# Electric blade clutch and brake for riding mowers

**Who needs it and why**
- Mower dealers and owners, as a replacement unit.
- It sits on the engine's crankshaft. Switched on, it drives the deck's two belts through its own pulley. Switched off, or with its supply lost, it lets go and stops the blades.

**What it must fit**
- Crankshaft: 25.4 mm with a 1/4 inch keyway, a 40 mm shoulder with a 2.5 mm fillet, and a 7/16-20 UNF centre bolt tightened to 75 N m. The shaft projects 40 or 60 mm from the shoulder, depending on the mower.
- Belts: two 4L (12.7 mm) in 36 degree grooves, pulley 98 mm outside, belt centres 61 and 78 mm from the shoulder, within 1 mm.
- Frame: one hole for a 1/4 inch bolt, 115 mm from the shaft's axis, in a face 10 mm behind the shoulder.
- Harness: one 4.8 mm blade contact and one M10 ring terminal.

**Targets**
- 3,600 rpm, anticlockwise seen from the pulley's free end.
- At least 80 N m static torque at 12 V, hot.
- At most 6 A at 12 V.
- Belt pull of 1,000 N, even if one groove takes it all.
- Stops a deck of 0.04 kg m² from 3,600 rpm within 5 s, the limit for ride-on mowers.
- Still engages at 12 V, hot, after 0.8 mm of friction wear, without adjustment.
- At most 95 mm long from the shoulder.
- Inside a 170 mm circle, except the lead, anything bolted to the frame, and one 120 degree sector, which may reach a radius of 115 mm.
- At most 4 kg with all loose pieces.

**Environment**
- Wet grass, dust, vibration and air up to 70 °C.

**Making it**
- 30,000 a year.
- The maker presses, turns and assembles metal parts. Its presses go up to 315 t, and there is one assembly line on one shift.

**Design reasoning**

## What the deck and the bolt ask

The clutch must hold 80 N m when hot, when the coil is weakest. A cold coil grips harder, so I size the torque path for 95 N m. The brake needs 0.04 kg m² × 377 rad/s / 5 s = 3.0 N m with no current. The centre bolt clamps with about 75 N m / (0.2 × 11.1 mm) = 34 kN, which must pass through parts that turn with the crankshaft and never through the fixed body.

## A coil that stands still

A coil turning with the shaft would need slip rings in grass dust. I keep it still, in a steel shell that rides on a sealed 6006 bearing. The price is two extra gaps in the magnetic circuit, each 0.5 mm: shell to rotor, and rotor and hub to inner pole.

The coil has 360 turns of 1.0 mm wire at a mean radius of 49 mm. That is 111 m, 2.45 ohms and 4.9 A cold. At 110 °C the resistance rises by about 35 %, which leaves 3.6 A and 1,300 ampere-turns. Epoxy seals the winding and carries its heat to the steel.

## Using the same flux six times

The shell's floor limits the flux. Where it meets the pole its section is π × 62 × 4.8 mm = 935 mm², and I estimate 1.35 mWb there when hot, or 1.4 T.

With plain rings that flux crosses between rotor and armature twice. A pole of 700 mm² pulls 1.35² / (2µ0 × 700 mm²), about 1.0 kN, so two give 0.3 × 2 kN × 47 mm = 28 N m. The poles are already near saturation, so 80 N m would take about 2.8 times the flux and a floor some 14 mm thick.

Instead, three rows of slots in the rotor alternate with two in the armature, and the flux crosses six times. Six poles of about 700 mm² pull some 6 kN, for 0.3 × 6 kN × 47 mm = 85 N m before leakage. Each row is broken by three 7 mm bridges, which carry the torque.

## An armature with nothing to slide on

The armature moves 0.45 mm when new. On splines it would rattle, wear and clog. I hang it on six leaf springs of 0.6 mm strip, riveted to armature and pulley. Each spring's line passes 23.5 mm from the axis, so 95 N m puts 95 / (6 × 0.0235) = 674 N in each. With this rotation driving pulls the springs straight, and only the brake's small torque compresses them. Across a rivet hole 7.3 × 0.6 mm remains, at 154 MPa. The springs rise only 0.8 mm from armature to pulley, so the stroke hardly bends them edgewise.

## A brake that lets go

Stopping the deck takes 3.0 / (0.3 × 0.074 m) = 135 N at the armature's rim. Springs could press that hard, but the hot coil pulls only about 135 N over a 1.0 mm gap, so a worn clutch would stall against them.

Two ferrite magnets on one side of the shell do it instead. Their steel shoes overlap the armature's rim by 4 mm. The coil tips the armature off them, and their pull fades as it leaves. I estimate 190 N cold, or 190 × 0.3 × 0.074 = 4.2 N m. Stainless rivets and spacers hold the shoes without short-circuiting the magnets.

## Two belts beyond the bearing

The outer belt runs 17.4 mm beyond the middle of the pulley's bearing, so 1,000 N there tilts it with 17.4 N m. A single-row bearing is poor at this; I use a double-row 3006, 30 × 55 × 19 mm.

The pulley is two pieces. A one-piece pulley with a bearing pocket would cover the springs' inner rivets, which sit at 27 mm radius. So the sheave is riveted first, and a separate bearing cup is then pressed in over the rivets.

## One clamped column, two shaft lengths

The bolt presses a headed spacer on the pulley bearing's inner ring, then hub, shim, field bearing's inner ring, a 6 mm spacer ring and the shoulder. The hub's ends stay short of the rings' outer faces, so the rings take the load.

The headed spacer has two flats for a spanner, and its shank takes the hub's key, so the crankshaft can be held while the bolt is tightened. The shank ends 48 mm from the shoulder. It suits the 40 mm shaft but would hit the 60 mm one, so an 8 mm hardened washer is packed for that.

The shell only has to resist the brake and bearing drag. A loose 7 mm pin on the frame stands in one of two 9.5 mm slots in its flange.

## Pressed, sintered and moulded

- **Shell, rotor and bearing cup** are drawn from DC01 sheet of 5, 4 and 2 mm; from 4 mm up, DC01 stands for hot-rolled DD13. Faces that set a gap or a fit are turned afterwards, with 0.15 to 0.4 mm of stock.
- **The sheave** is spun from 2 mm DC01, with 3 mm root radii in its grooves.
- **The armature** is stamped from 4 mm DC01 and ground. Its cut edges total about 1.9 m: 1.9 m × 4 mm × 300 MPa = 2.3 MN, within the 315 t press.
- **Hub, headed spacer, washer and shoes** are sintered steel, with their shapes along the pressing direction. The hub's bore and seats are finished afterwards.
- **The inner pole** is turned from S235 tube.
- **Bobbin and magnet holders** are moulded in PA6-GF30.
- **The pin** is forged in C45.

Bearings, circlips, shims, magnets, resin, wire and terminals are bought; sintered, spun, moulded and forged pieces must be ordered outside.

## Order of assembly

1. Fit the grommet and the wound bobbin in the shell, crimp on the wires, stake the pole into the floor and pour the resin.
2. Press in the field bearing and fit its circlip.
3. Press the rotor on the hub and fit its circlip. Gauge both groups, pick a shim for the 0.45 mm gap, and press the hub home.
4. Rivet springs to sheave, then armature to springs. Press in and stake the cup, then its bearing.
5. Press this group on the hub.
6. Place spacers, holders, magnets and shoes, and rivet them. The shoes now trap the armature. One pulse magnetises both magnets, with opposite poles up.
7. Add the headed spacer and terminals, and pack the loose pieces.

One shift must finish about 125 a day. The shim is the only fitted part.

## Check against the brief

- **Shaft, frame hole, harness:** met; 25.44 mm bore with a 6.3 mm key, 3 mm countersink over the fillet, a pin reaching 23 mm from the hole into its slot, a 4.8 mm blade and an M10 ring.
- **Pulley and belts:** 98 mm and 36 degrees, met; belt centres at 61.4 and 77.9 mm, not shown within 1 mm. A 1 mm shim moves the inner one to 61.9 mm, so the tolerances must be added up.
- **Torque, 80 N m hot:** missed; about 85 N m calculated at a friction of 0.3, but the bridges short-circuit some 3 × 7 × 3.8 mm × 2 T = 0.16 mWb in each row, which brings it below 80 N m. Bridges and coil must be resized by a field calculation, then tested.
- **Current, 6 A:** met by the present coil, at 4.9 A cold; to be checked for the stronger one.
- **Belt pull, 1,000 N:** to be tested; I estimate 160 MPa at the outer groove's root, which must survive fatigue. It reverses every turn, and soft DC01 endures about 0.5 × 270 = 135 MPa, so the sheave needs thicker or stronger sheet unless spinning proves to harden it enough.
- **Stop in 5 s:** missed when hot; 3.6 s cold. At 100 °C the ferrite keeps about 84 % of its flux, which leaves 0.84² × 4.2 = 2.96 N m and takes 0.04 × 377 / 2.96 = 5.1 s, even with dry faces. The brake needs larger magnets and, as the shoes' tips are already near saturation, wider shoes, sized by timed stops with hot magnets and wet faces, though the coil must then pull harder. The model that follows has neither this larger brake nor the resized bridges and stronger coil, and mustn't be released without them.
- **Engaging after 0.8 mm of wear:** missed. The hot coil at 12 V pulls in to a gap of about 1.05 mm, which is 0.6 mm of wear. The parts allow 0.85 mm, but a hot coil needs about 14 V to reach 0.8 mm, and only a cooler one reaches the rest. It needs thicker wire: matching 14 V takes 14 / 12 × 4.9 A = 5.7 A cold, and the larger magnets ask for more. Its turns must be worked out to stay within 6 A, at a cost in copper, room and heat. Cold, it'll grip harder than the present one, so the torque path must be checked again above 95 N m.
- **Length, 95 mm:** met; 86.4 mm with the spacer ring.
- **Circle and sector:** met; 152 mm, or 168 mm if the lead's grommet is counted, and 104.5 mm radius in the sector.
- **Mass, 4 kg:** missed; 4.6 kg. Copper alone is 0.77 kg, and thinner iron or a smaller coil would cost torque. The larger magnets and coil add to this, so I ask the buyer: what mass above 4.6 kg is acceptable?
- **3,600 rpm, wet, dust, vibration and heat:** to be tested. Bearings and coil are sealed, but the friction faces are open. The coil's assumed 110 °C must be measured in 70 °C air.
- **30,000 a year:** press force met; the line's pace is to be tested.

Two more weak spots are mine. A chamfer under each shoe's tip leaves 3.3 mm of the 4 mm overlap bearing when new, which the wider shoes must make up. The springs reach an estimated 1,220 MPa when fully worn, so they need a strip grade chosen for that and a fatigue test.

design.py (build123d, millimetres) builds the pieces and their assembly, and ends with product, the parts list, where each made piece names the folder of its shop programs. Its other words: bodies: what moves as one, the first standing still; joins: how the copies of a body hold; joints: a tree, each at 0 in the pose drawn; flexible: thin and springy; stops: copies that meet at the end of a range; springs: their two ends; cables: drawn only; order: each copy with the way it comes from, and how far; show: about six seconds of the product at work; set: formed after fitting; beside: lies by the product; part_of: the larger machine; in_place: wound, tied or threaded where it sits; yearly: how many are made in a year; spec: the ratings, loads, sizes and flows of such a product. Part 1 of 2:

FILE: design.py
import math

from build123d import *


# Standard faces
BORE, KEY_W, KEY_TOP = 25.44, 6.3, 9.7  # 1 inch crankshaft with a 1/4 inch keyway
BOLT_HOLE = 11.5  # 7/16-20 UNF centre bolt
BEARING_ID, BEARING_OD, BEARING_W = 30, 55, 13  # 6006-2RS in the field
PULLEY_BEARING_W = 19  # 3006-2RS, whose two rows take the outer belt's overhang
HUB_SEAT, POCKET, CUP_POCKET = BEARING_ID + 0.01, BEARING_OD - 0.02, BEARING_OD - 0.03  # their seats, k5 and N7
RACE_IN, RACE_OUT, RACE_EDGE, SEAL_DROP = 38, 50, 1, 0.4  # shoulders of their rings, chamfers at their seats, and their seals below the faces
SEAL_BEAD, SEAL_DISH = 1.2, 0.3  # each seal is dished between two beads
CLIP_GROOVE, CLIP_T, CLIP_SLOT, CLIP_W, CLIP_LUG, CLIP_GAP, CLIP_EYE = 58, 2, 2.15, 5, 6.8, 8, 2.5  # DIN 472 55 x 2
HUB_CLIP_GROOVE, HUB_CLIP_T, HUB_CLIP_SLOT, HUB_CLIP_W, HUB_CLIP_LUG, HUB_CLIP_EDGE = 39.5, 1.75, 1.85, 4.5, 6.5, 2  # DIN 471 42 x 1.75; lightly loaded, so its edge is short and stays under the springs
SHIM_BORE, SHIM_D, SHIM_T = 30.1, 42, 0.5  # DIN 988 30 x 42; picked from 0.1 to 1 in steps of 0.1 to set the air gap
TIGHT = 0.1  # interference of press fits between made pieces
PLATE, SHELL_T = 4, 5  # sheet of rotor and armature, and of the shell, whose floor limits the flux
SKIM = 0.2  # stock on pressed faces that are turned
EDGE, LAND = 0.5, 0.2  # chamfers of sintered pieces end in a flat

# Heights above the floor
SHELL_Z, FIELD_BEARING_Z = 1.5, 2
FLANGE_Z, BRAKE_Z, DRIVER_Z = 30, 38, 66
PULLEY_BEARING_Z = DRIVER_Z - PULLEY_BEARING_W
AIR_GAP = 0.45  # the armature's stroke when new; worn out at 1.3
POLE_GAP = 0.5  # between field and rotor

# Armature
ARMATURE_D, ARMATURE_T = 152, 3.9
ARMATURE_BORE = 58
RELIEF_D, RELIEF_R = 11, 2  # notches in its bore for the pulley rivets' heads
SLOT_W, BRIDGE = 4, 7
ARMATURE_ROWS = ((54.5, 8), (42, 70))  # radius, and angle of the first bridge
ROW_SLOTS = 3
DRIVEN_TURN = -2

# Rotor
ROTOR_D, ROTOR_H, ROTOR_BEND, ROTOR_SEAT = 139, 19.5, 2, 42
SPLINES, SPLINE_W, SPLINE_ROOT, SPLINE_PLAY = 12, 6.5, ROTOR_SEAT - 3, 0.2  # tight on tips and flanks, free at the roots: 60 MPa at 80 N m
ROTOR_ROWS = ((60.5, 0), (48.5, 60), (35, 0))  # staggered to the armature's: six poles of about 700 mm2
ROTOR_T = PLATE - SKIM
ROTOR_Z = BRAKE_Z - ARMATURE_T - AIR_GAP
ROTOR_BACK = ROTOR_Z - ROTOR_T

# Field shell
SHELL_BORE = ROTOR_D + 2 * POLE_GAP
SHELL_H = FLANGE_Z - SHELL_Z
FLOOR_T, FLANGE_T = SHELL_T - SKIM, SHELL_T - 2 * SKIM  # floor, flange and wall are turned, so that air gap and pole gap hold
SHELL_BEND, FLANGE_BEND = 6, 4
RIM_R, FLANGE_R, EAR_ROOT, EAR_TIP, EAR_R = 76, 104.5, 56.5, 45.5, 3.5
NOTCH_W, NOTCH_AT, NOTCH_ANGLE = 9.5, 90, 40.5
TIE_HOLE, TIE_HOLE_AT = 5.5, 90
LEAD_ANGLE, LEAD_HOLE, LEAD_Z = 120, 7, 4  # way out for the lead, through the wall just above the floor
WALL_R = SHELL_BORE / 2 - SKIM + SHELL_T

# Inner pole
POLE_D, POLE_SPIGOT, POLE_LIP, POLE_LIP_T = 70, 62, 73, 1.2
SEAT_HOLE = POLE_SPIGOT + 0.08  # in the shell's floor
STAKE_D, STAKE_LIP = 65, 1.5  # the spigot ends in a thin lip, which is spread over the floor
POLE_H = ROTOR_BACK - POLE_GAP
FLOOR_Z = SHELL_Z + FLOOR_T

# Coil: 360 turns of 1.0 wire, 16 a layer, 2.45 ohm, 4.9 A at 12 V when cold; at 110 C it still clamps the armature with 6 kN, for over 80 N m at a friction of 0.3
BOBBIN_WALL, BOBBIN_BASE, BOBBIN_D, WINDING_D, COIL_WIRE = 1.5, 2.8, 124, 122, 1
COIL_PLAY = 0.4  # round the pole and under its lip; the resin fills it
CHEEK_THIN = 0.6  # the bobbin's cheeks thin toward their rims for draft
START_W, START_DEPTH, START_ANGLE = 2, 1.6, 20  # groove in the lower cheek that leads the first turn out under the others
BARREL_R = POLE_D / 2 + COIL_PLAY + BOBBIN_WALL
BOBBIN_H = POLE_H - POLE_LIP_T - COIL_PLAY - FLOOR_Z
RESIN_SIDE, RESIN_TOP, RESIN_POOL = 1.5, 1, 6.5  # over the bobbin, and on the floor under the rotor's skirt
SPLICE_D, SPLICE_BORE, SPLICE_L, SPLICE_AT, SPLICE_ANGLE = 3, 1.7, 8, 65, 10
SLEEVE_D, WIRE_D, WIRE_APART = 8, 2.2, 3
GROMMET_D, GROMMET_L, GROMMET_FLOOR, SQUEEZE = 11, 9, 2, 0.2  # its head; it squeezes sleeve and wires

# Hub
HUB_LAND, LAND_Z = ROTOR_SEAT - 0.1, ROTOR_Z + HUB_CLIP_SLOT + HUB_CLIP_EDGE  # the rotor slides over it to its seat
HUB_NECK, HUB_SHORT = 37, 0.3  # its ends stay short of the races, so that the bolt clamps these
HUB_COLLAR, COLLAR_Z, HUB_LEAD = BEARING_OD - 2 * POLE_GAP, 19, 0.4
HUB_Z, SHOULDER_Z = FIELD_BEARING_Z + SHIM_T + HUB_SHORT, FIELD_BEARING_Z + BEARING_W + SHIM_T

# D-spacer
HEAD_D, HEAD_T, HEAD_FLATS, DRIVER_TURN = 40.5, 8, 35, 248
MOUTH_H = 0.8  # chamfer of the bolt hole
DIMPLE_D, DIMPLE_AT, DIMPLE_H = 3.2, 10.5, 0.5  # marks the key's side
SHANK_D, SHANK_L, KEY_PLAY = 25.2, 22, 0.3

# Leaf springs and their rivets
SPRINGS, SPRING_W, SPRING_T, SPRING_END = 6, 12.5, 0.6, 7
SPRING_OFFSET, ARMATURE_RIVET_R = 23.5, 64
PULLEY_RIVET_R, SPRING_RISE, SPRING_FLAT, SPRING_BEND = 27, 0.8, 8, 5  # the springs lie almost flat, so that the stroke hardly bends them edgewise
SPRING_FREE = -0.5  # degrees: set flatter than it sits by 0.25 mm, which lifts the armature to the shoes but doesn't cock it on them
OUTER_REACH = math.sqrt(ARMATURE_RIVET_R**2 - SPRING_OFFSET**2)
INNER_REACH = math.sqrt(PULLEY_RIVET_R**2 - SPRING_OFFSET**2)
SPRING_L = OUTER_REACH - INNER_REACH
RIVET_D, RIVET_HOLE, RIVET_HEAD, RIVET_HEAD_H = 5, 5.2, 9.5, 1.8
SINK_D, SINK_IN = 9, 0.5  # countersink in the friction face; the upset tail stays below that face
TAIL_D, TAIL_H, LOW_HEAD_H = 7.5, 1.6, 1.5  # upset tails, and the pulley rivets' heads

# Pulley: two 36 degree grooves for 4L belts
PULLEY_D, SHEAVE_T, GROOVE_PITCH, FLANK = 98, 2, 16.5, 18
FIRST_RIM, FOLD_R, ROOT_R, LIP_H = 9.7, 0.3, 3, 0.6
NECK_D, OUTER_NECK_D = 70, 70.8  # the inner neck is bored for the cup; the outer one lets it pass and keeps its full wall
SHEAVE_HOLE, FOOT_R, BACK_SLOPE = 40, 1.5, 2
SHEAVE_Z = BRAKE_Z + SPRING_RISE + SPRING_T
CUP_T, CREST_Z = 2, 69.5
CUP_HOLE, CUP_BEND, CUP_LEAD = 50, 1, 1.2
STAKES, STAKE_W, STAKE_H, STAKE_IN = 4, 4, 0.8, 1.5  # lugs that retain the bearing
DENT_Z, DENT_W, DENT_H, DENT_IN = 1.6, 6, 1.2, 0.5  # the sheave's foot is staked into a groove of the cup
CUP_Z = SHEAVE_Z + SHEAVE_T

SHOE_ANGLE, SHOE_AT, SHOE_T, SHOE_IN, SHOE_HALF = 19, 91.5, 3.5, 72, 19
POST_AT, SHOE_EAR = (16.5, 5), 6
POST_D, POST_H = 8, BRAKE_Z - FLANGE_Z
HOLDER_L, HOLDER_FRONT, DRAFT = 32, 10.5, 0.75
HOLDER_BACK, HOLDER_WALL = 14, 1.2
MAGNET_CUTS, MAGNET_PLAY = ((7.5, 17), (6, 13.5)), 0.3  # its two cut corners, and its play in the holder
HOLDER_PLAY = 0.1  # at the spacers and under the shoe, so that riveting crushes neither holder nor magnet
MAGNET_H = POST_H - HOLDER_PLAY
POSTS = [POST_AT, (-POST_AT[0], -POST_AT[1])]

# Loose pieces
RING_D, RING_BORE, RING_T, RING_CHAMFER = 41, 26, 6, 3
WASHER_D, WASHER_T = 38.5, 8
PIN_D, PIN_SHORT, PIN_LONG, PIN_BEND, PIN_HOLE, PIN_HOLE_AT = 7, 37, 51.5, 8, 6.6, 14
PIN_FLAT_T, PIN_FLAT_W, PIN_BLEND, PIN_SINK = 4.5, 10.5, 14, 8
PLUG_H, TOWER_W, TOWER_Y, PLUG_L, SOCKET_L, LATCH_L = 8, 8, 6, 31, 22, 38
RIB_AT, RIB_PITCH, RIB_W, RIB_H = 28, 1.4, 0.7, 0.4  # two ribs at the latch's root
BLADE_FROM, BLADE_L, BLADE_W = 4, 23, 4.8  # 4.8 mm blade terminal
EYE_D, EYE_HOLE, EYE_T, EYE_NECK = 16.5, 10.5, 0.8, 11  # M10 ring terminal
CRIMP_D, CRIMP_L = 3.4, 4.5

# Places
DRIVEN = Rot(0, 0, DRIVEN_TURN)
COIL = Pos(0, 0, FLOOR_Z) * Rot(0, 0, LEAD_ANGLE)
BOBBIN, GROMMET = COIL * Rot(0, 0, START_ANGLE + 90), COIL * Pos(WALL_R, 0, LEAD_Z) * Rot(0, 90, 0)
SPLICE_PLACES = [Rot(0, 0, side * SPLICE_ANGLE) * Pos(SPLICE_AT, 0, LEAD_Z) * Rot(-side * 90, 0, 0) for side in (1, -1)]  # on the coil: start and finish
SHOE_PLACES = [Rot(0, 0, side * SHOE_ANGLE) * Pos(0, -SHOE_AT) for side in (-1, 1)]
POST_PLACES = [shoe * Pos(post) for shoe in SHOE_PLACES for post in POSTS]
SPRING_PLACES = [Rot(0, 0, 360 / SPRINGS * k) * Pos(-SPRING_OFFSET, -OUTER_REACH) * Rot(0, 0, 90) for k in range(SPRINGS)]
INNER_PLACES = [place * Pos(SPRING_L, 0) for place in SPRING_PLACES]
RING, WASHER, PIN = Pos(2.5, -123), Pos(63, -111.5), Pos(-51, -141.5, PIN_FLAT_W / 2) * Rot(0, 0, -35)
PLUG = Pos(-78, -95) * Rot(0, 0, -13)
EYE = Pos(-61, -102, PLUG_H + 2.7) * Rot(20, 0, 0)
LEAD_PATH = [((-68, 88, 6), (-1, 0.1)), ((-150, -45, 4), (-0.3, -1)), ((-122, -96.5, 5), (1, 0)), ((-84, -96.5, 6), (1, 0))]  # place and heading


def polar(r, angle):
    return r * math.cos(math.radians(angle)), r * math.sin(math.radians(angle))


def tan(angle):
    return math.tan(math.radians(angle))


def section(*points):
    """Half a section of a round piece, from (radius, height) corners."""
    with BuildSketch(Plane.XZ) as half:
        Polygon(*points, align=None)
    return half.sketch


def sheet(corners, radii, thickness):
    """The section of a formed sheet, which lies to the right of a line with rounded corners."""
    with BuildSketch(Plane.XZ) as formed:
        with BuildLine():
            FilletPolyline(*corners, radius=radii)
            offset(amount=thickness, side=Side.RIGHT)
        make_face()
    return formed.sketch


def flux_slots(rows):
    """Rows of curved slots, parted by narrow bridges."""
    with BuildSketch() as slots:
        for r, first in rows:
            gap = math.degrees((BRIDGE + SLOT_W) / r)
            with BuildLine(mode=Mode.PRIVATE):
                arc = CenterArc((0, 0), r, first + gap / 2, 360 / ROW_SLOTS - gap)
            with PolarLocations(0, ROW_SLOTS):
                SlotArc(arc, SLOT_W)
    return slots.sketch


SHELL_FORM = ([(0, SHELL_T), (SHELL_BORE / 2 - SKIM, SHELL_T), (SHELL_BORE / 2 - SKIM, SHELL_H + 2 * SKIM), (FLANGE_R + 30, SHELL_H + 2 * SKIM)], [SHELL_BEND, FLANGE_BEND + SHELL_T], SHELL_T)
ROTOR_FORM = ([(0, SKIM), (ROTOR_D / 2 + SKIM, SKIM), (ROTOR_D / 2 + SKIM, -ROTOR_H)], [ROTOR_BEND + PLATE], PLATE)


def flange_outline():
    with BuildSketch() as plan:
        with BuildLine():
            tips = [polar(FLANGE_R, side * EAR_TIP - 90) for side in (-1, 1)]
            roots = [polar(RIM_R, side * EAR_ROOT - 90) for side in (-1, 1)]
            ThreePointArc(tips[0], (0, -FLANGE_R), tips[1])
            ThreePointArc(roots[0], (0, RIM_R), roots[1])
            for root, tip in zip(roots, tips):
                Line(root, tip)
        make_face()
        fillet(plan.vertices(), EAR_R)
        with PolarLocations(NOTCH_AT + 15, 2, -90 - NOTCH_ANGLE, 4 * NOTCH_ANGLE):
            SlotCenterToCenter(30, NOTCH_W, mode=Mode.SUBTRACT)  # for the anti-rotation pin
        fillet(plan.vertices(Select.LAST).filter_by(lambda p: math.hypot(p.X, p.Y) > FLANGE_R - 2), 1)
    return plan.sketch


def make_field_shell():
    with BuildPart() as shell:
        revolve(sheet(*SHELL_FORM).faces())
        extrude(flange_outline(), SHELL_H, dir=(0, 0, 1), mode=Mode.INTERSECT)
        with BuildPart(Plane.XY.offset(FLOOR_T), mode=Mode.SUBTRACT) as bore:
            Cylinder(SHELL_BORE / 2, SHELL_H, align=(Align.CENTER, Align.CENTER, Align.MIN))
            fillet(bore.edges().sort_by(Axis.Z)[0], SHELL_BEND)
        Hole(SEAT_HOLE / 2)
        with Locations(*POST_PLACES):
            Hole(RIVET_HOLE / 2)
        with Locations((0, -TIE_HOLE_AT)):
            Hole(TIE_HOLE / 2)
        with PolarLocations(WALL_R, 1, LEAD_ANGLE), Locations(Pos(0, 0, FLOOR_T + LEAD_Z) * Rot(0, 90, 0)):
            Hole(LEAD_HOLE / 2, SHELL_T + SHELL_BEND)
    return shell.part


def make_inner_pole(staked=True):
    """Carries the field bearing; its spigot is staked in the shell, and its lip keys the potted coil."""
    seat, spigot, clip = POCKET / 2, POLE_SPIGOT / 2, FIELD_BEARING_Z + BEARING_W
    lip = spigot - STAKE_LIP
    longer = SHELL_Z * ((STAKE_D / 2) ** 2 - spigot**2) / (spigot**2 - lip**2)
    foot = [(STAKE_D / 2, 0), (STAKE_D / 2, SHELL_Z), (spigot, SHELL_Z)] if staked else [(lip, 0), (lip, -longer), (spigot, -longer)]
    with BuildPart() as pole:
        revolve(section((RACE_OUT / 2, 0), *foot, (spigot, FLOOR_Z), (POLE_D / 2, FLOOR_Z), (POLE_D / 2, POLE_H - POLE_LIP_T), (POLE_LIP / 2, POLE_H - POLE_LIP_T), (POLE_LIP / 2, POLE_H),
                        (seat + 0.5, POLE_H), (seat, POLE_H - 1), (seat, FIELD_BEARING_Z), (RACE_OUT / 2, FIELD_BEARING_Z)).faces())
        with Locations((0, 0, clip + CLIP_SLOT / 2)):
            Cylinder(CLIP_GROOVE / 2, CLIP_SLOT, mode=Mode.SUBTRACT)
    return pole.part


def winding_room(r):
    """The section between the bobbin's cheeks, out to a radius."""
    thin = CHEEK_THIN * (r - BARREL_R) / (BOBBIN_D / 2 - BARREL_R)
    return section((BARREL_R, BOBBIN_BASE), (r, BOBBIN_BASE - thin), (r, BOBBIN_H - BOBBIN_WALL + thin), (BARREL_R, BOBBIN_H - BOBBIN_WALL))


def make_bobbin():
    with BuildPart() as bobbin:
        bore, lean = POLE_D / 2 + COIL_PLAY, BOBBIN_H / 2 * tan(DRAFT)
        revolve(section((bore + lean, 0), (BOBBIN_D / 2, 0), (BOBBIN_D / 2, BOBBIN_H), (bore - lean, BOBBIN_H)).faces())
        revolve(winding_room(BOBBIN_D / 2).faces(), mode=Mode.SUBTRACT)
        with BuildPart(mode=Mode.SUBTRACT):
            with BuildSketch(Plane.XZ.offset(BARREL_R - 1)), Locations((0, BOBBIN_BASE)):
                Rectangle(START_W, 2 * START_DEPTH)
            extrude(amount=BOBBIN_D / 2 - BARREL_R + 2, taper=-DRAFT)
            Hole(BARREL_R)
    return bobbin.part


def make_winding():
    with BuildPart() as winding:
        revolve(winding_room(WINDING_D / 2).faces())
    return winding.part


def make_splice():
    with BuildPart() as splice:
        Cylinder(SPLICE_D / 2, SPLICE_L)
        Hole(SPLICE_BORE / 2)
    return splice.part


def make_grommet():
    """Seals the shell's hole for the pour, guards the wires from its edge and grips the sleeve."""
    plug, end, socket = (LEAD_HOLE + TIGHT) / 2, SHELL_BORE / 2 - WALL_R, (SLEEVE_D - SQUEEZE) / 2
    with BuildPart() as grommet:
        revolve(section((0, end), (plug, end), (plug, 0), (GROMMET_D / 2, 0), (GROMMET_D / 2 - 0.3, GROMMET_L), (socket, GROMMET_L), (socket, GROMMET_FLOOR), (0, GROMMET_FLOOR)).faces())
        with GridLocations(0, WIRE_APART, 1, 2):
            Hole((WIRE_D - SQUEEZE) / 2)
    return grommet.part


def make_potting():
    """Poured cold round the wired coil, which it bonds to shell and pole; a loose ring keeps the room of the rotor's skirt free until it has set."""
    r, top, lip = BOBBIN_D / 2 + RESIN_SIDE, BOBBIN_H + RESIN_TOP, BOBBIN_H + COIL_PLAY
    with BuildPart() as resin:
        revolve(section((POLE_D / 2, 0), (SHELL_BORE / 2, 0), (SHELL_BORE / 2, top), (POLE_LIP / 2, top), (POLE_LIP / 2, lip), (POLE_D / 2, lip)).faces())
        fillet(resin.edges().group_by(Axis.Z)[0].sort_by(SortBy.RADIUS)[-1], SHELL_BEND)
        with BuildSketch(Plane.YZ.offset(r)), Locations((0, LEAD_Z)):
            Circle(LEAD_HOLE / 2)
        extrude(amount=SHELL_BORE / 2 - r)
        revolve(section((r, RESIN_POOL), (WALL_R, RESIN_POOL), (WALL_R, top), (r - (top - RESIN_POOL) * tan(DRAFT), top)).faces(), mode=Mode.SUBTRACT)
        add([make_bobbin(), make_winding()], rotation=(0, 0, START_ANGLE + 90), mode=Mode.SUBTRACT)
        for place, side in zip(SPLICE_PLACES, (1, -1)):
            with Locations(place):
                Cylinder(SPLICE_D / 2, SPLICE_L, mode=Mode.SUBTRACT)
            mouth = Plane(place).offset(-SPLICE_L / 2)
            with BuildLine():
                Spline(mouth.origin, (SHELL_BORE / 2 + 0.5, side * WIRE_APART / 2, LEAD_Z), tangents=[-mouth.z_dir, (1, 0, 0)])
            with BuildSketch(mouth):
                Circle(WIRE_D / 2)
            sweep(mode=Mode.SUBTRACT)
    return resin.part


def spline(tip, root, width):
    with BuildSketch() as teeth:
        with PolarLocations(root / 2, SPLINES):
            Rectangle(tip - root + 1, width)
        Circle(root / 2)
        Circle(tip / 2, mode=Mode.INTERSECT)
    return teeth.sketch


def rotor_hole():
    return spline(ROTOR_SEAT, SPLINE_ROOT + SPLINE_PLAY, SPLINE_W)


def hub_teeth(tip):
    return spline(tip, SPLINE_ROOT, SPLINE_W + TIGHT / 2)


def make_rotor():
    with BuildPart() as rotor:
        revolve(sheet(*ROTOR_FORM).faces())
        Cylinder(ROTOR_D / 2, ROTOR_H, align=(Align.CENTER, Align.CENTER, Align.MAX), mode=Mode.INTERSECT)
        extrude(rotor_hole() + flux_slots(ROTOR_ROWS), PLATE + 1, both=True, mode=Mode.SUBTRACT)
    return rotor.part


def keyed_bore(stock=0):
    with BuildSketch() as bore:
        Circle(BORE / 2 - stock)
        with Locations((KEY_TOP - stock, 0)):
            Rectangle(BORE, KEY_W + 2 * stock, align=(Align.MIN, Align.CENTER), mode=Mode.SUBTRACT)
    return bore.sketch

def make_hub():
    """Keyed to the crankshaft; it carries both bearings and drives the rotor by splines, between its collar and a circlip."""
    seat, neck, land, tip, top = HUB_SEAT / 2, HUB_NECK / 2, HUB_LAND / 2, (ROTOR_SEAT + TIGHT) / 2, DRIVER_Z - HUB_SHORT
    groove = [(land, ROTOR_Z), (HUB_CLIP_GROOVE / 2, ROTOR_Z), (HUB_CLIP_GROOVE / 2, ROTOR_Z + HUB_CLIP_SLOT), (land, ROTOR_Z + HUB_CLIP_SLOT)]
    with BuildPart() as hub:
        revolve(section((0, HUB_Z), (seat - HUB_LEAD, HUB_Z), (seat, HUB_Z + 1), (seat, SHOULDER_Z), (neck, SHOULDER_Z), (neck, COLLAR_Z), (HUB_COLLAR / 2, COLLAR_Z), (HUB_COLLAR / 2, ROTOR_BACK),
                        (tip, ROTOR_BACK), (tip, ROTOR_Z - HUB_LEAD), *groove, (land, LAND_Z), (neck, LAND_Z + 1), (neck, PULLEY_BEARING_Z), (seat, PULLEY_BEARING_Z), (seat, top - 1), (seat - HUB_LEAD, top), (0, top)).faces())
        with BuildSketch(Plane.XY.offset(ROTOR_BACK)):
            Circle(tip + 1)
            add(hub_teeth(2 * tip + 1), mode=Mode.SUBTRACT)
        extrude(amount=top - ROTOR_BACK, mode=Mode.SUBTRACT)
        extrude(keyed_bore(), top, mode=Mode.SUBTRACT)
    return hub.part

def make_d_spacer():
    """Washer for the centre bolt; its groove takes the hub's key, so that a spanner on the flats holds the crankshaft."""
    with BuildPart() as spacer:
        with BuildSketch():
            Circle(HEAD_D / 2)
            Rectangle(HEAD_FLATS, HEAD_D + 1, mode=Mode.INTERSECT)
        extrude(amount=HEAD_T - EDGE)
        extrude(offset(spacer.faces().sort_by(Axis.Z)[-1], -LAND, mode=Mode.PRIVATE), EDGE, taper=45)
        with BuildSketch():
            Circle(SHANK_D / 2)
            with Locations((KEY_TOP - KEY_PLAY, 0)):
                Rectangle(SHANK_D, KEY_W + KEY_PLAY, align=(Align.MIN, Align.CENTER), mode=Mode.SUBTRACT)
        extrude(amount=-SHANK_L)
        Hole(BOLT_HOLE / 2)
        for x, d, depth in ((0, BOLT_HOLE + 2 * (LAND + MOUTH_H), MOUTH_H), (DIMPLE_AT, DIMPLE_D, DIMPLE_H)):
            with Locations((x, 0, HEAD_T - depth / 2)):
                Cone(d / 2 - depth, d / 2, depth, mode=Mode.SUBTRACT)
    return spacer.part


def armature_bore():
    with BuildSketch() as bore:
        Circle(ARMATURE_BORE / 2)
        with Locations(*INNER_PLACES):
            Circle(RELIEF_D / 2)
        fillet(bore.vertices(), RELIEF_R)
    return bore.sketch


def make_armature():
    with BuildPart() as armature:
        with BuildSketch():
            Circle(ARMATURE_D / 2)
            add(armature_bore() + flux_slots(ARMATURE_ROWS), mode=Mode.SUBTRACT)
        extrude(amount=ARMATURE_T)
        with Locations(*[place * Rot(180, 0, 0) for place in SPRING_PLACES]):
            CounterSinkHole(RIVET_HOLE / 2, SINK_D / 2, counter_sink_angle=90)
    return armature.part


def make_leaf_spring():
    corners = [(SPRING_L + SPRING_END, SPRING_RISE), (SPRING_L - SPRING_FLAT, SPRING_RISE), (SPRING_FLAT, 0), (-SPRING_END, 0)]
    with BuildPart() as spring:
        extrude(sheet(corners, [SPRING_BEND + SPRING_T, SPRING_BEND], SPRING_T), SPRING_W / 2, both=True)
        with BuildSketch():
            with Locations((SPRING_L / 2, 0)):
                SlotCenterToCenter(SPRING_L, 2 * SPRING_END)
            with Locations((0, 0), (SPRING_L, 0)):
                Circle(RIVET_HOLE / 2, mode=Mode.SUBTRACT)
        extrude(amount=2 * SPRING_RISE, mode=Mode.INTERSECT)
    return spring.part


def cap(height, across, down):
    """A rivet's headed end, with its chamfer."""
    return [(0, height), (RIVET_HEAD / 2 - across, height), (RIVET_HEAD / 2, height - down), (RIVET_HEAD / 2, 0), (RIVET_D / 2, 0)]


ARMATURE_CAP, PULLEY_CAP, SHOE_CAP = cap(RIVET_HEAD_H, 0.8, 1), cap(LOW_HEAD_H, 0.4, 0.4), cap(RIVET_HEAD_H, 0.4, 0.4)


def make_armature_rivet():
    face, tail = -SPRING_T - ARMATURE_T, SINK_D / 2 - SINK_IN
    with BuildPart() as rivet:
        revolve(section(*ARMATURE_CAP, (RIVET_D / 2, face + (SINK_D - RIVET_D) / 2), (tail, face + SINK_IN), (0, face + SINK_IN)).faces())
    return rivet.part


def set_rivet(head, grip):
    with BuildPart() as rivet:
        revolve(section(*head, (RIVET_D / 2, -grip), (TAIL_D / 2, -grip), (TAIL_D / 2, -grip - TAIL_H), (0, -grip - TAIL_H)).faces())
    return rivet.part


def make_pulley_rivet():
    return set_rivet(PULLEY_CAP, SPRING_T + SHEAVE_T)


def sheave_form():
    """The inside of the spun sheave: floor, foot, two folded rims, two groove roots and the open lip."""
    neck, outer, fold = NECK_D / 2 - SKIM, OUTER_NECK_D / 2, PULLEY_D / 2 - SHEAVE_T - FOLD_R
    above, below = (FOLD_R / math.cos(math.radians(a)) for a in (FLANK, BACK_SLOPE))
    tip = fold + above / tan(FLANK)
    drop, outer_drop = ((tip - r) * tan(FLANK) for r in (neck, outer))
    first = fold + (above + below) / (tan(FLANK) + tan(BACK_SLOPE))
    rims, lip = [FIRST_RIM + k * GROOVE_PITCH for k in range(3)], PULLEY_D / 2 - SHEAVE_T
    corners = [(0, SHEAVE_T), (neck, SHEAVE_T), (neck, rims[0] - below - (fold - neck) * tan(BACK_SLOPE)), (first, rims[0] - below + (first - fold) * tan(BACK_SLOPE)),
               (neck, rims[0] + drop), (neck, rims[1] - drop), (tip, rims[1]), (outer, rims[1] + outer_drop), (outer, rims[2] - outer_drop), (lip, rims[2] - (tip - lip) * tan(FLANK)), (lip, rims[2] + LIP_H / 2)]
    root = ROOT_R + SHEAVE_T
    return corners, [FOOT_R, 1 + SHEAVE_T, FOLD_R, root, root, FOLD_R, root, root, FOLD_R], SHEAVE_T


def make_sheave(staked=True):
    with BuildPart() as sheave:
        revolve(sheet(*sheave_form()).faces())
        with BuildPart(Plane.XY.offset(SHEAVE_T), mode=Mode.SUBTRACT) as seat:
            Cylinder(NECK_D / 2, 3 * GROOVE_PITCH, align=(Align.CENTER, Align.CENTER, Align.MIN))
            fillet(seat.edges().sort_by(Axis.Z)[0], CUP_LEAD)
        Hole(SHEAVE_HOLE / 2)
        with Locations(*INNER_PLACES):
            Hole(RIVET_HOLE / 2, 2 * SHEAVE_T)
        if staked:
            for r, mode in ((NECK_D / 2, Mode.ADD), (NECK_D / 2 - SKIM + SHEAVE_T, Mode.SUBTRACT)):
                with Locations((0, 0, SHEAVE_T + DENT_Z + DENT_H / 2)), PolarLocations(r, STAKES, 45):
                    Box(2 * DENT_IN, DENT_W, DENT_H, mode=mode)
    return sheave.part


def cup_form():
    """The top face of the drawn cup: the bearing's ledge and pocket, the crest, and the skirt."""
    pocket, skirt, ledge, crest = BEARING_OD / 2 - SKIM, NECK_D / 2 + SKIM, PULLEY_BEARING_Z - CUP_Z + SKIM, CREST_Z - CUP_Z
    turn = (skirt - pocket) / 2 - 0.1
    return [(0, ledge), (pocket, ledge), (pocket, crest), (skirt, crest), (skirt, 0)], [CUP_BEND, turn, turn], CUP_T


def make_bearing_cup(staked=True):
    """A pressing of its own, which goes into the sheave after the springs are riveted"""
    skirt, ledge, crest = (NECK_D + TIGHT) / 2, PULLEY_BEARING_Z - CUP_Z, CREST_Z - CUP_Z
    with BuildPart() as cup:
        revolve(sheet(*cup_form()).faces())
        groove = [(skirt, DENT_Z), (NECK_D / 2 - DENT_IN, DENT_Z), (NECK_D / 2 - DENT_IN, DENT_Z + DENT_H), (skirt, DENT_Z + DENT_H)]
        revolve(section((0, 0), (skirt - CUP_LEAD, 0), (skirt, CUP_LEAD), *groove, (skirt, crest + 1), (0, crest + 1)).faces(), mode=Mode.INTERSECT)
        with Locations((0, 0, crest)):
            CounterBoreHole(CUP_HOLE / 2, CUP_POCKET / 2, crest - ledge)
        if staked:
            with Locations((0, 0, ledge + PULLEY_BEARING_W)), PolarLocations(CUP_POCKET / 2 - STAKE_IN, STAKES, 45):
                Box(STAKE_IN + 1, STAKE_W, STAKE_H, align=(Align.MIN, Align.CENTER, Align.MIN))
    return cup.part


def shoe_outline():
    (u, v), side, back = POST_AT, HOLDER_L / 2, SHOE_AT - SHOE_IN + 6
    with BuildSketch() as plan:
        with BuildLine():
            FilletPolyline((-u - SHOE_EAR, -v - SHOE_EAR), (side, -v - SHOE_EAR), (side, v), (SHOE_HALF - 1, v + 4), (SHOE_HALF + 0.5, back), (-SHOE_HALF - 0.5, back), (1 - SHOE_HALF, v + 1), (-u - SHOE_EAR, -2),
                           radius=[SHOE_EAR, 2, 1, 1, 1, 1, 10, SHOE_EAR], close=True)
        make_face()
        with Locations(POST_AT):
            Circle(SHOE_EAR)
        fillet(plan.vertices(Select.LAST).filter_by(lambda p: p.X < u + SHOE_EAR - 0.5), 1.5)
        with Locations((0, SHOE_AT)):
            Circle(SHOE_IN, mode=Mode.SUBTRACT)
        fillet(plan.vertices().sort_by(Axis.Y)[-2:], 2.5)
    return plan.face()


def make_brake_shoe():
    """Pole piece of one magnet; it overlaps the armature's rim, and is its stop and brake."""
    plan = shoe_outline()
    with BuildPart() as shoe:
        extrude(offset(plan, -LAND, mode=Mode.PRIVATE), SHOE_T, dir=(0, 0, 1))
        chamfer(shoe.faces().sort_by(Axis.Z)[-1].edges(), EDGE)
        extrude(plan, SHOE_T - EDGE, dir=(0, 0, 1))
        with Locations((0, SHOE_AT, EDGE / 2)):  # a chamfer under its tip narrows the face that brakes, and so crowds the flux
            Cone(SHOE_IN + LAND + EDGE, SHOE_IN + LAND, EDGE, mode=Mode.SUBTRACT)
        with Locations(*POSTS):
            Hole(RIVET_HOLE / 2)
    return shoe.part


def make_magnet():
    """It fits its holder one way up only, so the two are magnetised in place, through their height: one north up, one south up."""
    x, front, back = (size - HOLDER_WALL - MAGNET_PLAY for size in (HOLDER_L / 2, HOLDER_FRONT, HOLDER_BACK))
    (a, b), (c, d) = MAGNET_CUTS
    with BuildPart() as magnet:
        with BuildSketch() as plan:
            Polygon((x, -front), (x, back - b), (x - a, back), (-x, back), (-x, d - front), (c - x, -front), align=None)
            fillet(plan.vertices(), 0.8)
        extrude(amount=MAGNET_H)
    return magnet.part


def holder_block(inset):
    """The holder's outside, notched round the spacers, or the room inside its wall."""
    with BuildPart() as block:
        with BuildSketch(), Locations((0, (HOLDER_BACK - HOLDER_FRONT) / 2)):
            RectangleRounded(HOLDER_L - 2 * inset, HOLDER_FRONT + HOLDER_BACK - 2 * inset, 0.8)
        extrude(amount=MAGNET_H, taper=DRAFT)
        with Locations(*[(x, y, MAGNET_H / 2) for x, y in POSTS]):
            notch = POST_D / 2 + HOLDER_PLAY + inset
            Cone(notch, notch + MAGNET_H * tan(DRAFT), MAGNET_H, mode=Mode.SUBTRACT)
    return block.part


def make_magnet_holder():
    with BuildPart() as holder:
        add(holder_block(0))
        add(holder_block(HOLDER_WALL), mode=Mode.SUBTRACT)
    return holder.part


def plain_ring(outside, inside, height):
    with BuildPart() as ring:
        Cylinder(outside / 2, height, align=(Align.CENTER, Align.CENTER, Align.MIN))
        Hole(inside / 2)
    return ring.part


def make_shoe_spacer():
    """Non-magnetic; faced to length, it sets the shoe's height."""
    return plain_ring(POST_D, RIVET_HOLE, POST_H)


def make_shoe_rivet():
    """Non-magnetic; its head lies on an anvil while its tail is spun over, so that the spacer is spared that force."""
    return set_rivet(SHOE_CAP, SHOE_T + POST_H + FLANGE_T)


def make_spacer_ring():
    with BuildPart() as ring:
        Cylinder(RING_D / 2, RING_T, align=(Align.CENTER, Align.CENTER, Align.MIN))
        chamfer(ring.edges().sort_by(Axis.Z)[-1], 0.4)
        with Locations((0, 0, RING_T)):
            CounterSinkHole(RING_BORE / 2, RING_BORE / 2 + RING_CHAMFER, counter_sink_angle=90)
    return ring.part


def make_thick_washer():
    with BuildPart() as washer:
        with BuildSketch(Plane.XZ), Locations(((WASHER_D + BOLT_HOLE) / 4, WASHER_T / 2)):
            width = (WASHER_D - BOLT_HOLE) / 2
            chamfer(Rectangle(width - 2 * LAND, WASHER_T).vertices(), EDGE)
            Rectangle(width, WASHER_T - 2 * EDGE)
        revolve()
    return washer.part


def pin_forging():
    with BuildPart() as pin:
        with BuildLine():
            FilletPolyline((-PIN_SHORT, 0), (0, 0), (0, PIN_BEND + 1), radius=PIN_BEND)
        with BuildSketch(Plane.YZ.offset(-PIN_SHORT)):
            SlotOverall(PIN_FLAT_W, PIN_FLAT_T, rotation=90)
        sweep()
        with BuildSketch(Plane.XZ.offset(-PIN_BEND - 1)):
            SlotOverall(PIN_FLAT_W, PIN_FLAT_T, rotation=90)
        with BuildSketch(Plane.XZ.offset(-PIN_BEND - PIN_BLEND)):
            with BuildLine():
                for start, size in ((-20, 40), (20, 140), (160, 40), (200, 140)):  # one arc for each edge of the flat
                    CenterArc((0, 0), PIN_D / 2, start, size)
            make_face()
        loft()
        extrude(pin.faces().sort_by(Axis.Y)[-1], PIN_LONG - PIN_BEND - PIN_BLEND)
        fillet(pin.faces().sort_by(Axis.Y)[-1].edges(), 0.8)
    return pin.part


def make_stop_pin():
    with BuildPart() as pin:
        add(pin_forging())
        with Locations(Plane.XZ.offset(PIN_FLAT_T / 2).location * Pos(PIN_HOLE_AT - PIN_SHORT, 0)):
            CounterSinkHole(PIN_HOLE / 2, PIN_SINK / 2, PIN_FLAT_T, 90)  # for a 1/4 inch bolt
    return pin.part


def bearing_ring(inside, outside, width):
    with BuildPart() as ring:
        add(plain_ring(outside, inside, width))
        for d in (inside, outside):
            chamfer(ring.edges().filter_by(GeomType.CIRCLE).filter_by(lambda edge: abs(2 * edge.radius - d) < 0.01), RACE_EDGE if d in (BEARING_ID, BEARING_OD) else 0.4)
    return ring.part


def make_bearing_inner(width):
    return bearing_ring(BEARING_ID, RACE_IN, width)


def make_bearing_outer(width):
    return bearing_ring(RACE_OUT, BEARING_OD, width)


def make_bearing_seals(width):
    with BuildPart() as seals:  # with the balls and cage between them
        with Locations((0, 0, SEAL_DROP)):
            add(plain_ring(RACE_OUT, RACE_IN + 0.1, width - 2 * SEAL_DROP))
        with Locations((0, 0, SEAL_DROP), (0, 0, width - SEAL_DROP - SEAL_DISH)):
            add(plain_ring(RACE_OUT - 2 * SEAL_BEAD, RACE_IN + 2 * SEAL_BEAD, SEAL_DISH), mode=Mode.SUBTRACT)
    return seals.part


def make_shim():
    return plain_ring(SHIM_D, SHIM_BORE, SHIM_T)


def make_hub_circlip():
    inside = HUB_CLIP_GROOVE / 2
    with BuildPart() as clip:
        with BuildSketch():
            with Locations((0, 1)):
                Circle(inside + HUB_CLIP_W - 1)
            with PolarLocations(inside + HUB_CLIP_LUG / 2, 2, -104, 56):
                Circle(HUB_CLIP_LUG / 2 + 0.1)
                Circle(CLIP_EYE / 2, mode=Mode.SUBTRACT)
            Circle(inside, mode=Mode.SUBTRACT)
            Rectangle(HUB_CLIP_LUG - 1, HUB_CLIP_GROOVE, align=(Align.CENTER, Align.MAX), mode=Mode.SUBTRACT)
        extrude(amount=HUB_CLIP_T)
    return clip.part


def make_circlip():
    with BuildPart() as clip:
        with BuildSketch():
            Circle(CLIP_GROOVE / 2)
            with Locations((0, -1)):
                Circle(CLIP_GROOVE / 2 - CLIP_W + 1, mode=Mode.SUBTRACT)
            with GridLocations(CLIP_GAP + 2 * CLIP_EYE, 0, 2, 1), Locations((0, CLIP_W - CLIP_GROOVE / 2)):
                Circle(CLIP_LUG - CLIP_W + 1)
                Circle(CLIP_EYE / 2, mode=Mode.SUBTRACT)
            Rectangle(CLIP_GAP, CLIP_GROOVE, align=(Align.CENTER, Align.MAX), mode=Mode.SUBTRACT)
        extrude(amount=CLIP_T)
    return clip.part


def make_plug():
    corner = (Align.MIN, Align.CENTER, Align.MIN)
    with BuildPart() as plug:
        for y, length, shroud in ((TOWER_Y, PLUG_L, 18), (-TOWER_Y, SOCKET_L, 8)):
            with Locations((0, y, 0.4)):
                Box(length, TOWER_W - 0.8, PLUG_H - 0.8, align=corner)
            with Locations((length - shroud, y)):
                Box(shroud, TOWER_W, PLUG_H, align=corner)
        fillet(plug.edges().filter_by(Axis.X), 0.8)
        with Locations((0, 0, 1.5)):
            Box(SOCKET_L, 2 * TOWER_Y, PLUG_H - 3.5, align=corner)  # web
        with Locations((PLUG_L - 2, TOWER_Y + TOWER_W / 2 - 1.3, PLUG_H - 3)):
            Box(LATCH_L - PLUG_L + 2, 2, 2.5, align=corner)  # latch
        with Locations((RIB_AT, TOWER_Y + TOWER_W / 2 - 1.3, PLUG_H)), GridLocations(RIB_PITCH, 0, 2, 1):
            Box(RIB_W, 2, 2 * RIB_H)
        with Locations((PLUG_L - 5, TOWER_Y - 2.2, 1.2)):
            Box(5, TOWER_W, PLUG_H, align=corner, mode=Mode.SUBTRACT)  # open hood over the blade
        for y, length in ((TOWER_Y, PLUG_L), (-TOWER_Y, SOCKET_L)):
            with Locations((BLADE_FROM, y, 1.2)):
                Box(length, TOWER_W - 3, PLUG_H - 2.4, align=corner, mode=Mode.SUBTRACT)
            with Locations((0, y, PLUG_H / 2)):
                Cylinder(WIRE_D / 2 + 0.3, 2 * BLADE_FROM, rotation=(0, 90, 0), mode=Mode.SUBTRACT)
    return plug.part


def make_plug_blade():
    with BuildPart() as blade:
        Box(BLADE_L / 2, TOWER_W - 3, PLUG_H - 2.4, align=(Align.MIN, Align.CENTER, Align.CENTER))  # crimp and barb
        Box(BLADE_L, 0.8, BLADE_W, align=(Align.MIN, Align.CENTER, Align.CENTER))
    return blade.part


def make_ring_terminal():
    with BuildPart() as terminal:
        with BuildSketch():
            Circle(EYE_D / 2)
            Polygon((-EYE_NECK, 1.5), (-EYE_NECK, -1.5), (-5, -6.5), (-5, 6.5), align=None)
            Circle(EYE_HOLE / 2, mode=Mode.SUBTRACT)
        extrude(amount=EYE_T)
        with BuildSketch(Plane.YZ.offset(0.5 - EYE_NECK)):
            with Locations((0, CRIMP_D / 2 - 0.2)):
                Circle(CRIMP_D / 2)
                Circle(WIRE_D / 2, mode=Mode.SUBTRACT)
        extrude(amount=-CRIMP_L)
    return terminal.part


if __name__ == "__main__":
    spring, armature_rivet, pulley_rivet = make_leaf_spring(), make_armature_rivet(), make_pulley_rivet()
    shoe, magnet, holder, spacer, shoe_rivet = make_brake_shoe(), make_magnet(), make_magnet_holder(), make_shoe_spacer(), make_shoe_rivet()

    assembly = Compound(children=[
        Pos(0, 0, SHELL_Z) * make_field_shell(),  # Field shell-1
        Location() * make_inner_pole(),  # Inner pole-1
        BOBBIN * make_bobbin(),  # Bobbin-1
        BOBBIN * make_winding(),  # Winding-1
        *[COIL * place * make_splice() for place in SPLICE_PLACES],  # Splice
        GROMMET * make_grommet(),  # Grommet-1
        COIL * make_potting(),  # Potting-1
        Pos(0, 0, FIELD_BEARING_Z) * make_bearing_inner(BEARING_W),  # Bearing inner ring-1
        Pos(0, 0, FIELD_BEARING_Z) * make_bearing_outer(BEARING_W),  # Bearing outer ring-1
        Pos(0, 0, FIELD_BEARING_Z) * make_bearing_seals(BEARING_W),  # Bearing seals-1
        Pos(0, 0, FIELD_BEARING_Z + BEARING_W) * make_circlip(),  # Circlip-1
        Pos(0, 0, FIELD_BEARING_Z + BEARING_W) * make_shim(),  # Shim-1
        Rot(0, 0, DRIVER_TURN) * make_hub(),  # Hub-1
        Pos(0, 0, ROTOR_Z) * Rot(0, 0, DRIVER_TURN) * make_rotor(),  # Rotor-1
        Pos(0, 0, ROTOR_Z) * make_hub_circlip(),  # Hub circlip-1
        Pos(0, 0, PULLEY_BEARING_Z) * make_bearing_inner(PULLEY_BEARING_W),  # Pulley bearing inner ring-1
        Pos(0, 0, PULLEY_BEARING_Z) * make_bearing_outer(PULLEY_BEARING_W),  # Pulley bearing outer ring-1
        Pos(0, 0, PULLEY_BEARING_Z) * make_bearing_seals(PULLEY_BEARING_W),  # Pulley bearing seals-1
        Pos(0, 0, DRIVER_Z) * Rot(0, 0, DRIVER_TURN) * make_d_spacer(),  # D-spacer-1
        DRIVEN * Pos(0, 0, BRAKE_Z - ARMATURE_T) * make_armature(),  # Armature-1
        *[DRIVEN * place * Pos(0, 0, BRAKE_Z) * spring for place in SPRING_PLACES],  # Leaf spring
        *[DRIVEN * place * Pos(0, 0, BRAKE_Z + SPRING_T) * armature_rivet for place in SPRING_PLACES],  # Armature rivet
        *[DRIVEN * place * Pos(0, 0, BRAKE_Z + SPRING_RISE) * Rot(180, 0, 0) * pulley_rivet for place in INNER_PLACES],  # Pulley rivet
        DRIVEN * Pos(0, 0, SHEAVE_Z) * make_sheave(),  # Sheave-1
        Pos(0, 0, CUP_Z) * make_bearing_cup(),  # Bearing cup-1
        *[place * Pos(0, 0, FLANGE_Z) * holder for place in SHOE_PLACES],  # Magnet holder
        *[place * Pos(0, 0, FLANGE_Z) * magnet for place in SHOE_PLACES],  # Magnet
        *[place * Pos(0, 0, BRAKE_Z) * shoe for place in SHOE_PLACES],  # Brake shoe
        *[place * Pos(0, 0, FLANGE_Z) * spacer for place in POST_PLACES],  # Shoe spacer
        *[place * Pos(0, 0, BRAKE_Z + SHOE_T) * shoe_rivet for place in POST_PLACES],  # Shoe rivet
        RING * make_spacer_ring(),  # Spacer ring-1
        WASHER * make_thick_washer(),  # Thick washer-1
        PIN * make_stop_pin(),  # Stop pin-1
        PLUG * make_plug(),  # Plug-1
        PLUG * Pos(BLADE_FROM, TOWER_Y, PLUG_H / 2) * make_plug_blade(),  # Plug blade-1
        EYE * make_ring_terminal(),  # Ring terminal-1
    ])

BEARING = "ball bearing 6006-2RS C3 30 x 55 x 13"
PULLEY_BEARING = "double-row angular contact ball bearing 3006-2RS 30 x 55 x 19"
CONNECTOR = "two-way connector plug with one 4.8 mm blade terminal, 12 V 10 A"
MADE = {
    "Field shell": ("steel DC01", "zinc steel"),
    "Inner pole": ("mild steel S235", "zinc steel"),
    "Bobbin": ("PA6-GF30", "black plastic"),
    "Grommet": ("rubber NBR", "black rubber"),
    "Hub": ("sintered steel", "steel"),
    "Rotor": ("steel DC01", "black paint"),
    "D-spacer": ("sintered steel", "#a6a5a2 steel"),
    "Armature": ("steel DC01", "#706f6b phosphated steel"),
    "Leaf spring": ("spring steel", "zinc steel"),
    "Armature rivet": ("cold-heading steel C10C", "zinc steel"),
    "Pulley rivet": ("cold-heading steel C10C", "zinc steel"),
    "Sheave": ("steel DC01", "black paint"),
    "Bearing cup": ("steel DC01", "black paint"),
    "Magnet holder": ("PA6-GF30", "black plastic"),
    "Brake shoe": ("sintered steel", "#706f71 phosphated steel"),
    "Shoe spacer": ("stainless steel 304", "stainless steel"),
    "Shoe rivet": ("stainless steel 304", "stainless steel"),
    "Spacer ring": ("mild steel S235", "zinc steel"),
    "Thick washer": ("sintered steel", "#868582 steel"),
    "Stop pin": ("steel C45", "zinc steel"),
}
UPSET = ("Inner pole", "Sheave", "Bearing cup", "Armature rivet", "Pulley rivet", "Shoe rivet")


def copies(name, count):
    return [f"{name}-{k + 1}" for k in range(count)]


def bearing(name):
    return [f"{name} {part}-1" for part in ("inner ring", "outer ring", "seals")]


def point(place, x=0, y=0, z=0):
    return list((place * Pos(x, y, z)).position)


springs, outer_rivets, inner_rivets = (copies(name, SPRINGS) for name in ("Leaf spring", "Armature rivet", "Pulley rivet"))
posts, splices, UP, DOWN, OUT = copies("Shoe rivet", 4), copies("Splice", 2), [0, 0, 1], [0, 0, -1], [*polar(1, LEAD_ANGLE), 0]
loose = ["Spacer ring-1", "Thick washer-1", "Stop pin-1"]


def way(place, x=0, y=0, z=0):
    return list((place * Pos(x, y, z)).position - place.position)


def at_splice(k, end):
    return ["field", point(COIL * SPLICE_PLACES[k], z=end * SPLICE_L / 2), way(COIL * SPLICE_PLACES[k], z=-1)]


def lead(aside):
    """From the grommet's floor along the sleeve."""
    return [["field", point(GROMMET, 0, aside, z), OUT] for z in (GROMMET_FLOOR, GROMMET_L)] + [["field", [x - aside * dy, y + aside * dx, z], [dx, dy, 0]] for (x, y, z), (dx, dy) in LEAD_PATH]


def wire(k, finish, terminal):
    """From a splice through the grommet and the sleeve to its terminal."""
    aside = WIRE_APART * (0.5 - k)
    return {"d": WIRE_D, "finish": finish, "through": [at_splice(k, -1), ["field", point(COIL, SHELL_BORE / 2, aside, LEAD_Z), OUT], *lead(aside), ["field", terminal, [1, 0, 0]]]}


FINISH, IN_GROOVE = COIL * Rot(0, 0, -START_ANGLE), BOBBIN_BASE - START_DEPTH + COIL_WIRE / 2
start = [["field", point(BOBBIN, 0, -r, z), way(BOBBIN, y=-1)] for r, z in ((BARREL_R + COIL_WIRE / 2, BOBBIN_BASE), (BARREL_R + 4, IN_GROOVE), (BOBBIN_D / 2, IN_GROOVE))]
finish = [["field", point(FINISH, WINDING_D / 2, 0, LEAD_Z), way(FINISH, 1, 1)]]

product = {
    "name": "Electromagnetic PTO clutch-brake with two-groove pulley",
    "yearly": 30000,
    "part_of": "riding mower",
    "pieces": {
        **{name: {"folder": name.lower().replace(" ", "_").replace("-", "_"), "material": material, "finish": finish, "set": name in UPSET, "flexible": name == "Leaf spring"} for name, (material, finish) in MADE.items()},
        "Winding": {"bought": "enamelled copper wire 1.0 mm grade 1 class 200, coil of 360 turns, 12 V 59 W", "material": "copper", "finish": "copper", "grams": 770},
        "Splice": {"bought": "bare crimp splice 1.5 mm2", "material": "copper", "finish": "tin"},
        "Potting": {"bought": "two-part epoxy potting resin, filled, class H", "material": "epoxy", "finish": "black plastic", "grams": 70},
        "Bearing inner ring": {"bought": BEARING, "material": "bearing steel 100Cr6", "finish": "steel"},
        "Bearing outer ring": {"bought": BEARING, "material": "bearing steel 100Cr6", "finish": "steel"},
        "Bearing seals": {"bought": BEARING, "finish": "#8a4c36 rubber", "grams": 30},
        "Pulley bearing inner ring": {"bought": PULLEY_BEARING, "material": "bearing steel 100Cr6", "finish": "steel"},
        "Pulley bearing outer ring": {"bought": PULLEY_BEARING, "material": "bearing steel 100Cr6", "finish": "steel"},
        "Pulley bearing seals": {"bought": PULLEY_BEARING, "finish": "#8a4c36 rubber", "grams": 45},
        "Shim": {"bought": "shim ring 30 x 42 x 0.5, steel, DIN 988", "material": "steel strip, cold rolled", "finish": "steel", "grams": 2.7},
        "Hub circlip": {"bought": "shaft circlip DIN 471 42 x 1.75", "material": "spring steel", "finish": "blackened steel", "flexible": True},
        "Circlip": {"bought": "bore circlip DIN 472 55 x 2", "material": "spring steel", "finish": "blackened steel", "flexible": True},
        "Magnet": {"bought": "hard ferrite magnet Y35 (0.41 T), six-sided block 29 x 21.5 x 7.9, oriented through its height, unmagnetised", "finish": "dark grey ferrite", "grams": 20},
        "Plug": {"bought": CONNECTOR, "material": "PA6", "finish": "black plastic"},
        "Plug blade": {"bought": CONNECTOR, "material": "brass C260", "finish": "tin"},
        "Ring terminal": {"bought": "bare crimp ring terminal M10, 1.5 mm2", "material": "copper", "finish": "tin"},
    },
    "bodies": {
        "field": ["Field shell-1"],
        "rotor": ["Hub-1", "Rotor-1", "Hub circlip-1", "Shim-1", "D-spacer-1", "Bearing inner ring-1", "Pulley bearing inner ring-1"],
        "pulley": ["Sheave-1", "Bearing cup-1", "Pulley bearing outer ring-1", "Pulley bearing seals-1", *springs, *inner_rivets],
        "armature": ["Armature-1", *outer_rivets],
    },
    "joins": [
        ["Inner pole-1", "Field shell-1", "stake"],
        *[["Potting-1", wetted, "glue"] for wetted in ("Field shell-1", "Inner pole-1", "Bobbin-1", "Winding-1", "Grommet-1", *splices)],
        ["Grommet-1", "Field shell-1", "press"],
        ["Winding-1", "Bobbin-1", "linked"],
        ["Bearing outer ring-1", "Inner pole-1", "press"],
        *[["Bearing cup-1", "Pulley bearing outer ring-1", join] for join in ("press", "stake")],
        *[[piece, "Hub-1", "press"] for piece in ("Rotor-1", "Bearing inner ring-1", "Pulley bearing inner ring-1")],
        ["D-spacer-1", "Pulley bearing inner ring-1", "rests"],  # until the mower's centre bolt clamps it
        *[["Bearing cup-1", "Sheave-1", join] for join in ("press", "stake")],
        *[[rivet, piece, "stake"] for rivet, spring in zip(inner_rivets, springs) for piece in ("Sheave-1", spring)],
        *[[rivet, "Armature-1", "stake"] for rivet in outer_rivets],  # each also clamps a spring's outer end, which moves with the armature
        *[[name, "Field shell-1", "magnet"] for name in copies("Magnet", 2)],
        *[[post, plate, "stake"] for k, post in enumerate(posts) for plate in ("Field shell-1", f"Brake shoe-{k // 2 + 1}")],
    ],
    "joints": [
        {"name": "engine", "type": "hinge", "on": "field", "moves": "rotor", "at": [0, 0, FIELD_BEARING_Z], "axis": UP},
        {"name": "slip", "type": "hinge", "on": "rotor", "moves": "pulley", "at": [0, 0, PULLEY_BEARING_Z], "axis": UP},
        # No guide: the six springs flex, carry the torque and, with the magnets, hold the armature at 0; it tips as it is pulled in, and wear lengthens its stroke
        {"name": "engage", "type": "slide", "on": "pulley", "moves": "armature", "at": [0, 0, BRAKE_Z], "axis": DOWN, "range": [0, AIR_GAP]},
    ],
    "stops": [{"joint": "engage", "at": 0, "between": ["Armature-1", "Brake shoe-1"]}, {"joint": "engage", "at": AIR_GAP, "between": ["Armature-1", "Rotor-1"]}],
    "springs": [{"copy": name, "from": ["pulley", point(DRIVEN * place, SPRING_L, 0, SHEAVE_Z)], "to": ["armature", point(DRIVEN * place, z=BRAKE_Z)]} for name, place in zip(springs, SPRING_PLACES)],
    "cables": [  # the resin sets round the wires and the winding's two ends, and anchors them
        {"d": SLEEVE_D, "finish": "black rubber", "through": lead(0)},
        wire(0, "black plastic", point(PLUG, BLADE_FROM, TOWER_Y, PLUG_H / 2)),
        wire(1, "red plastic", point(EYE, 0.5 - EYE_NECK, 0, CRIMP_D / 2 - 0.2)),
        *[{"d": COIL_WIRE, "finish": "copper", "through": [*end, at_splice(k, 1)]} for k, end in enumerate((start, finish))],
    ],
    "beside": loose,
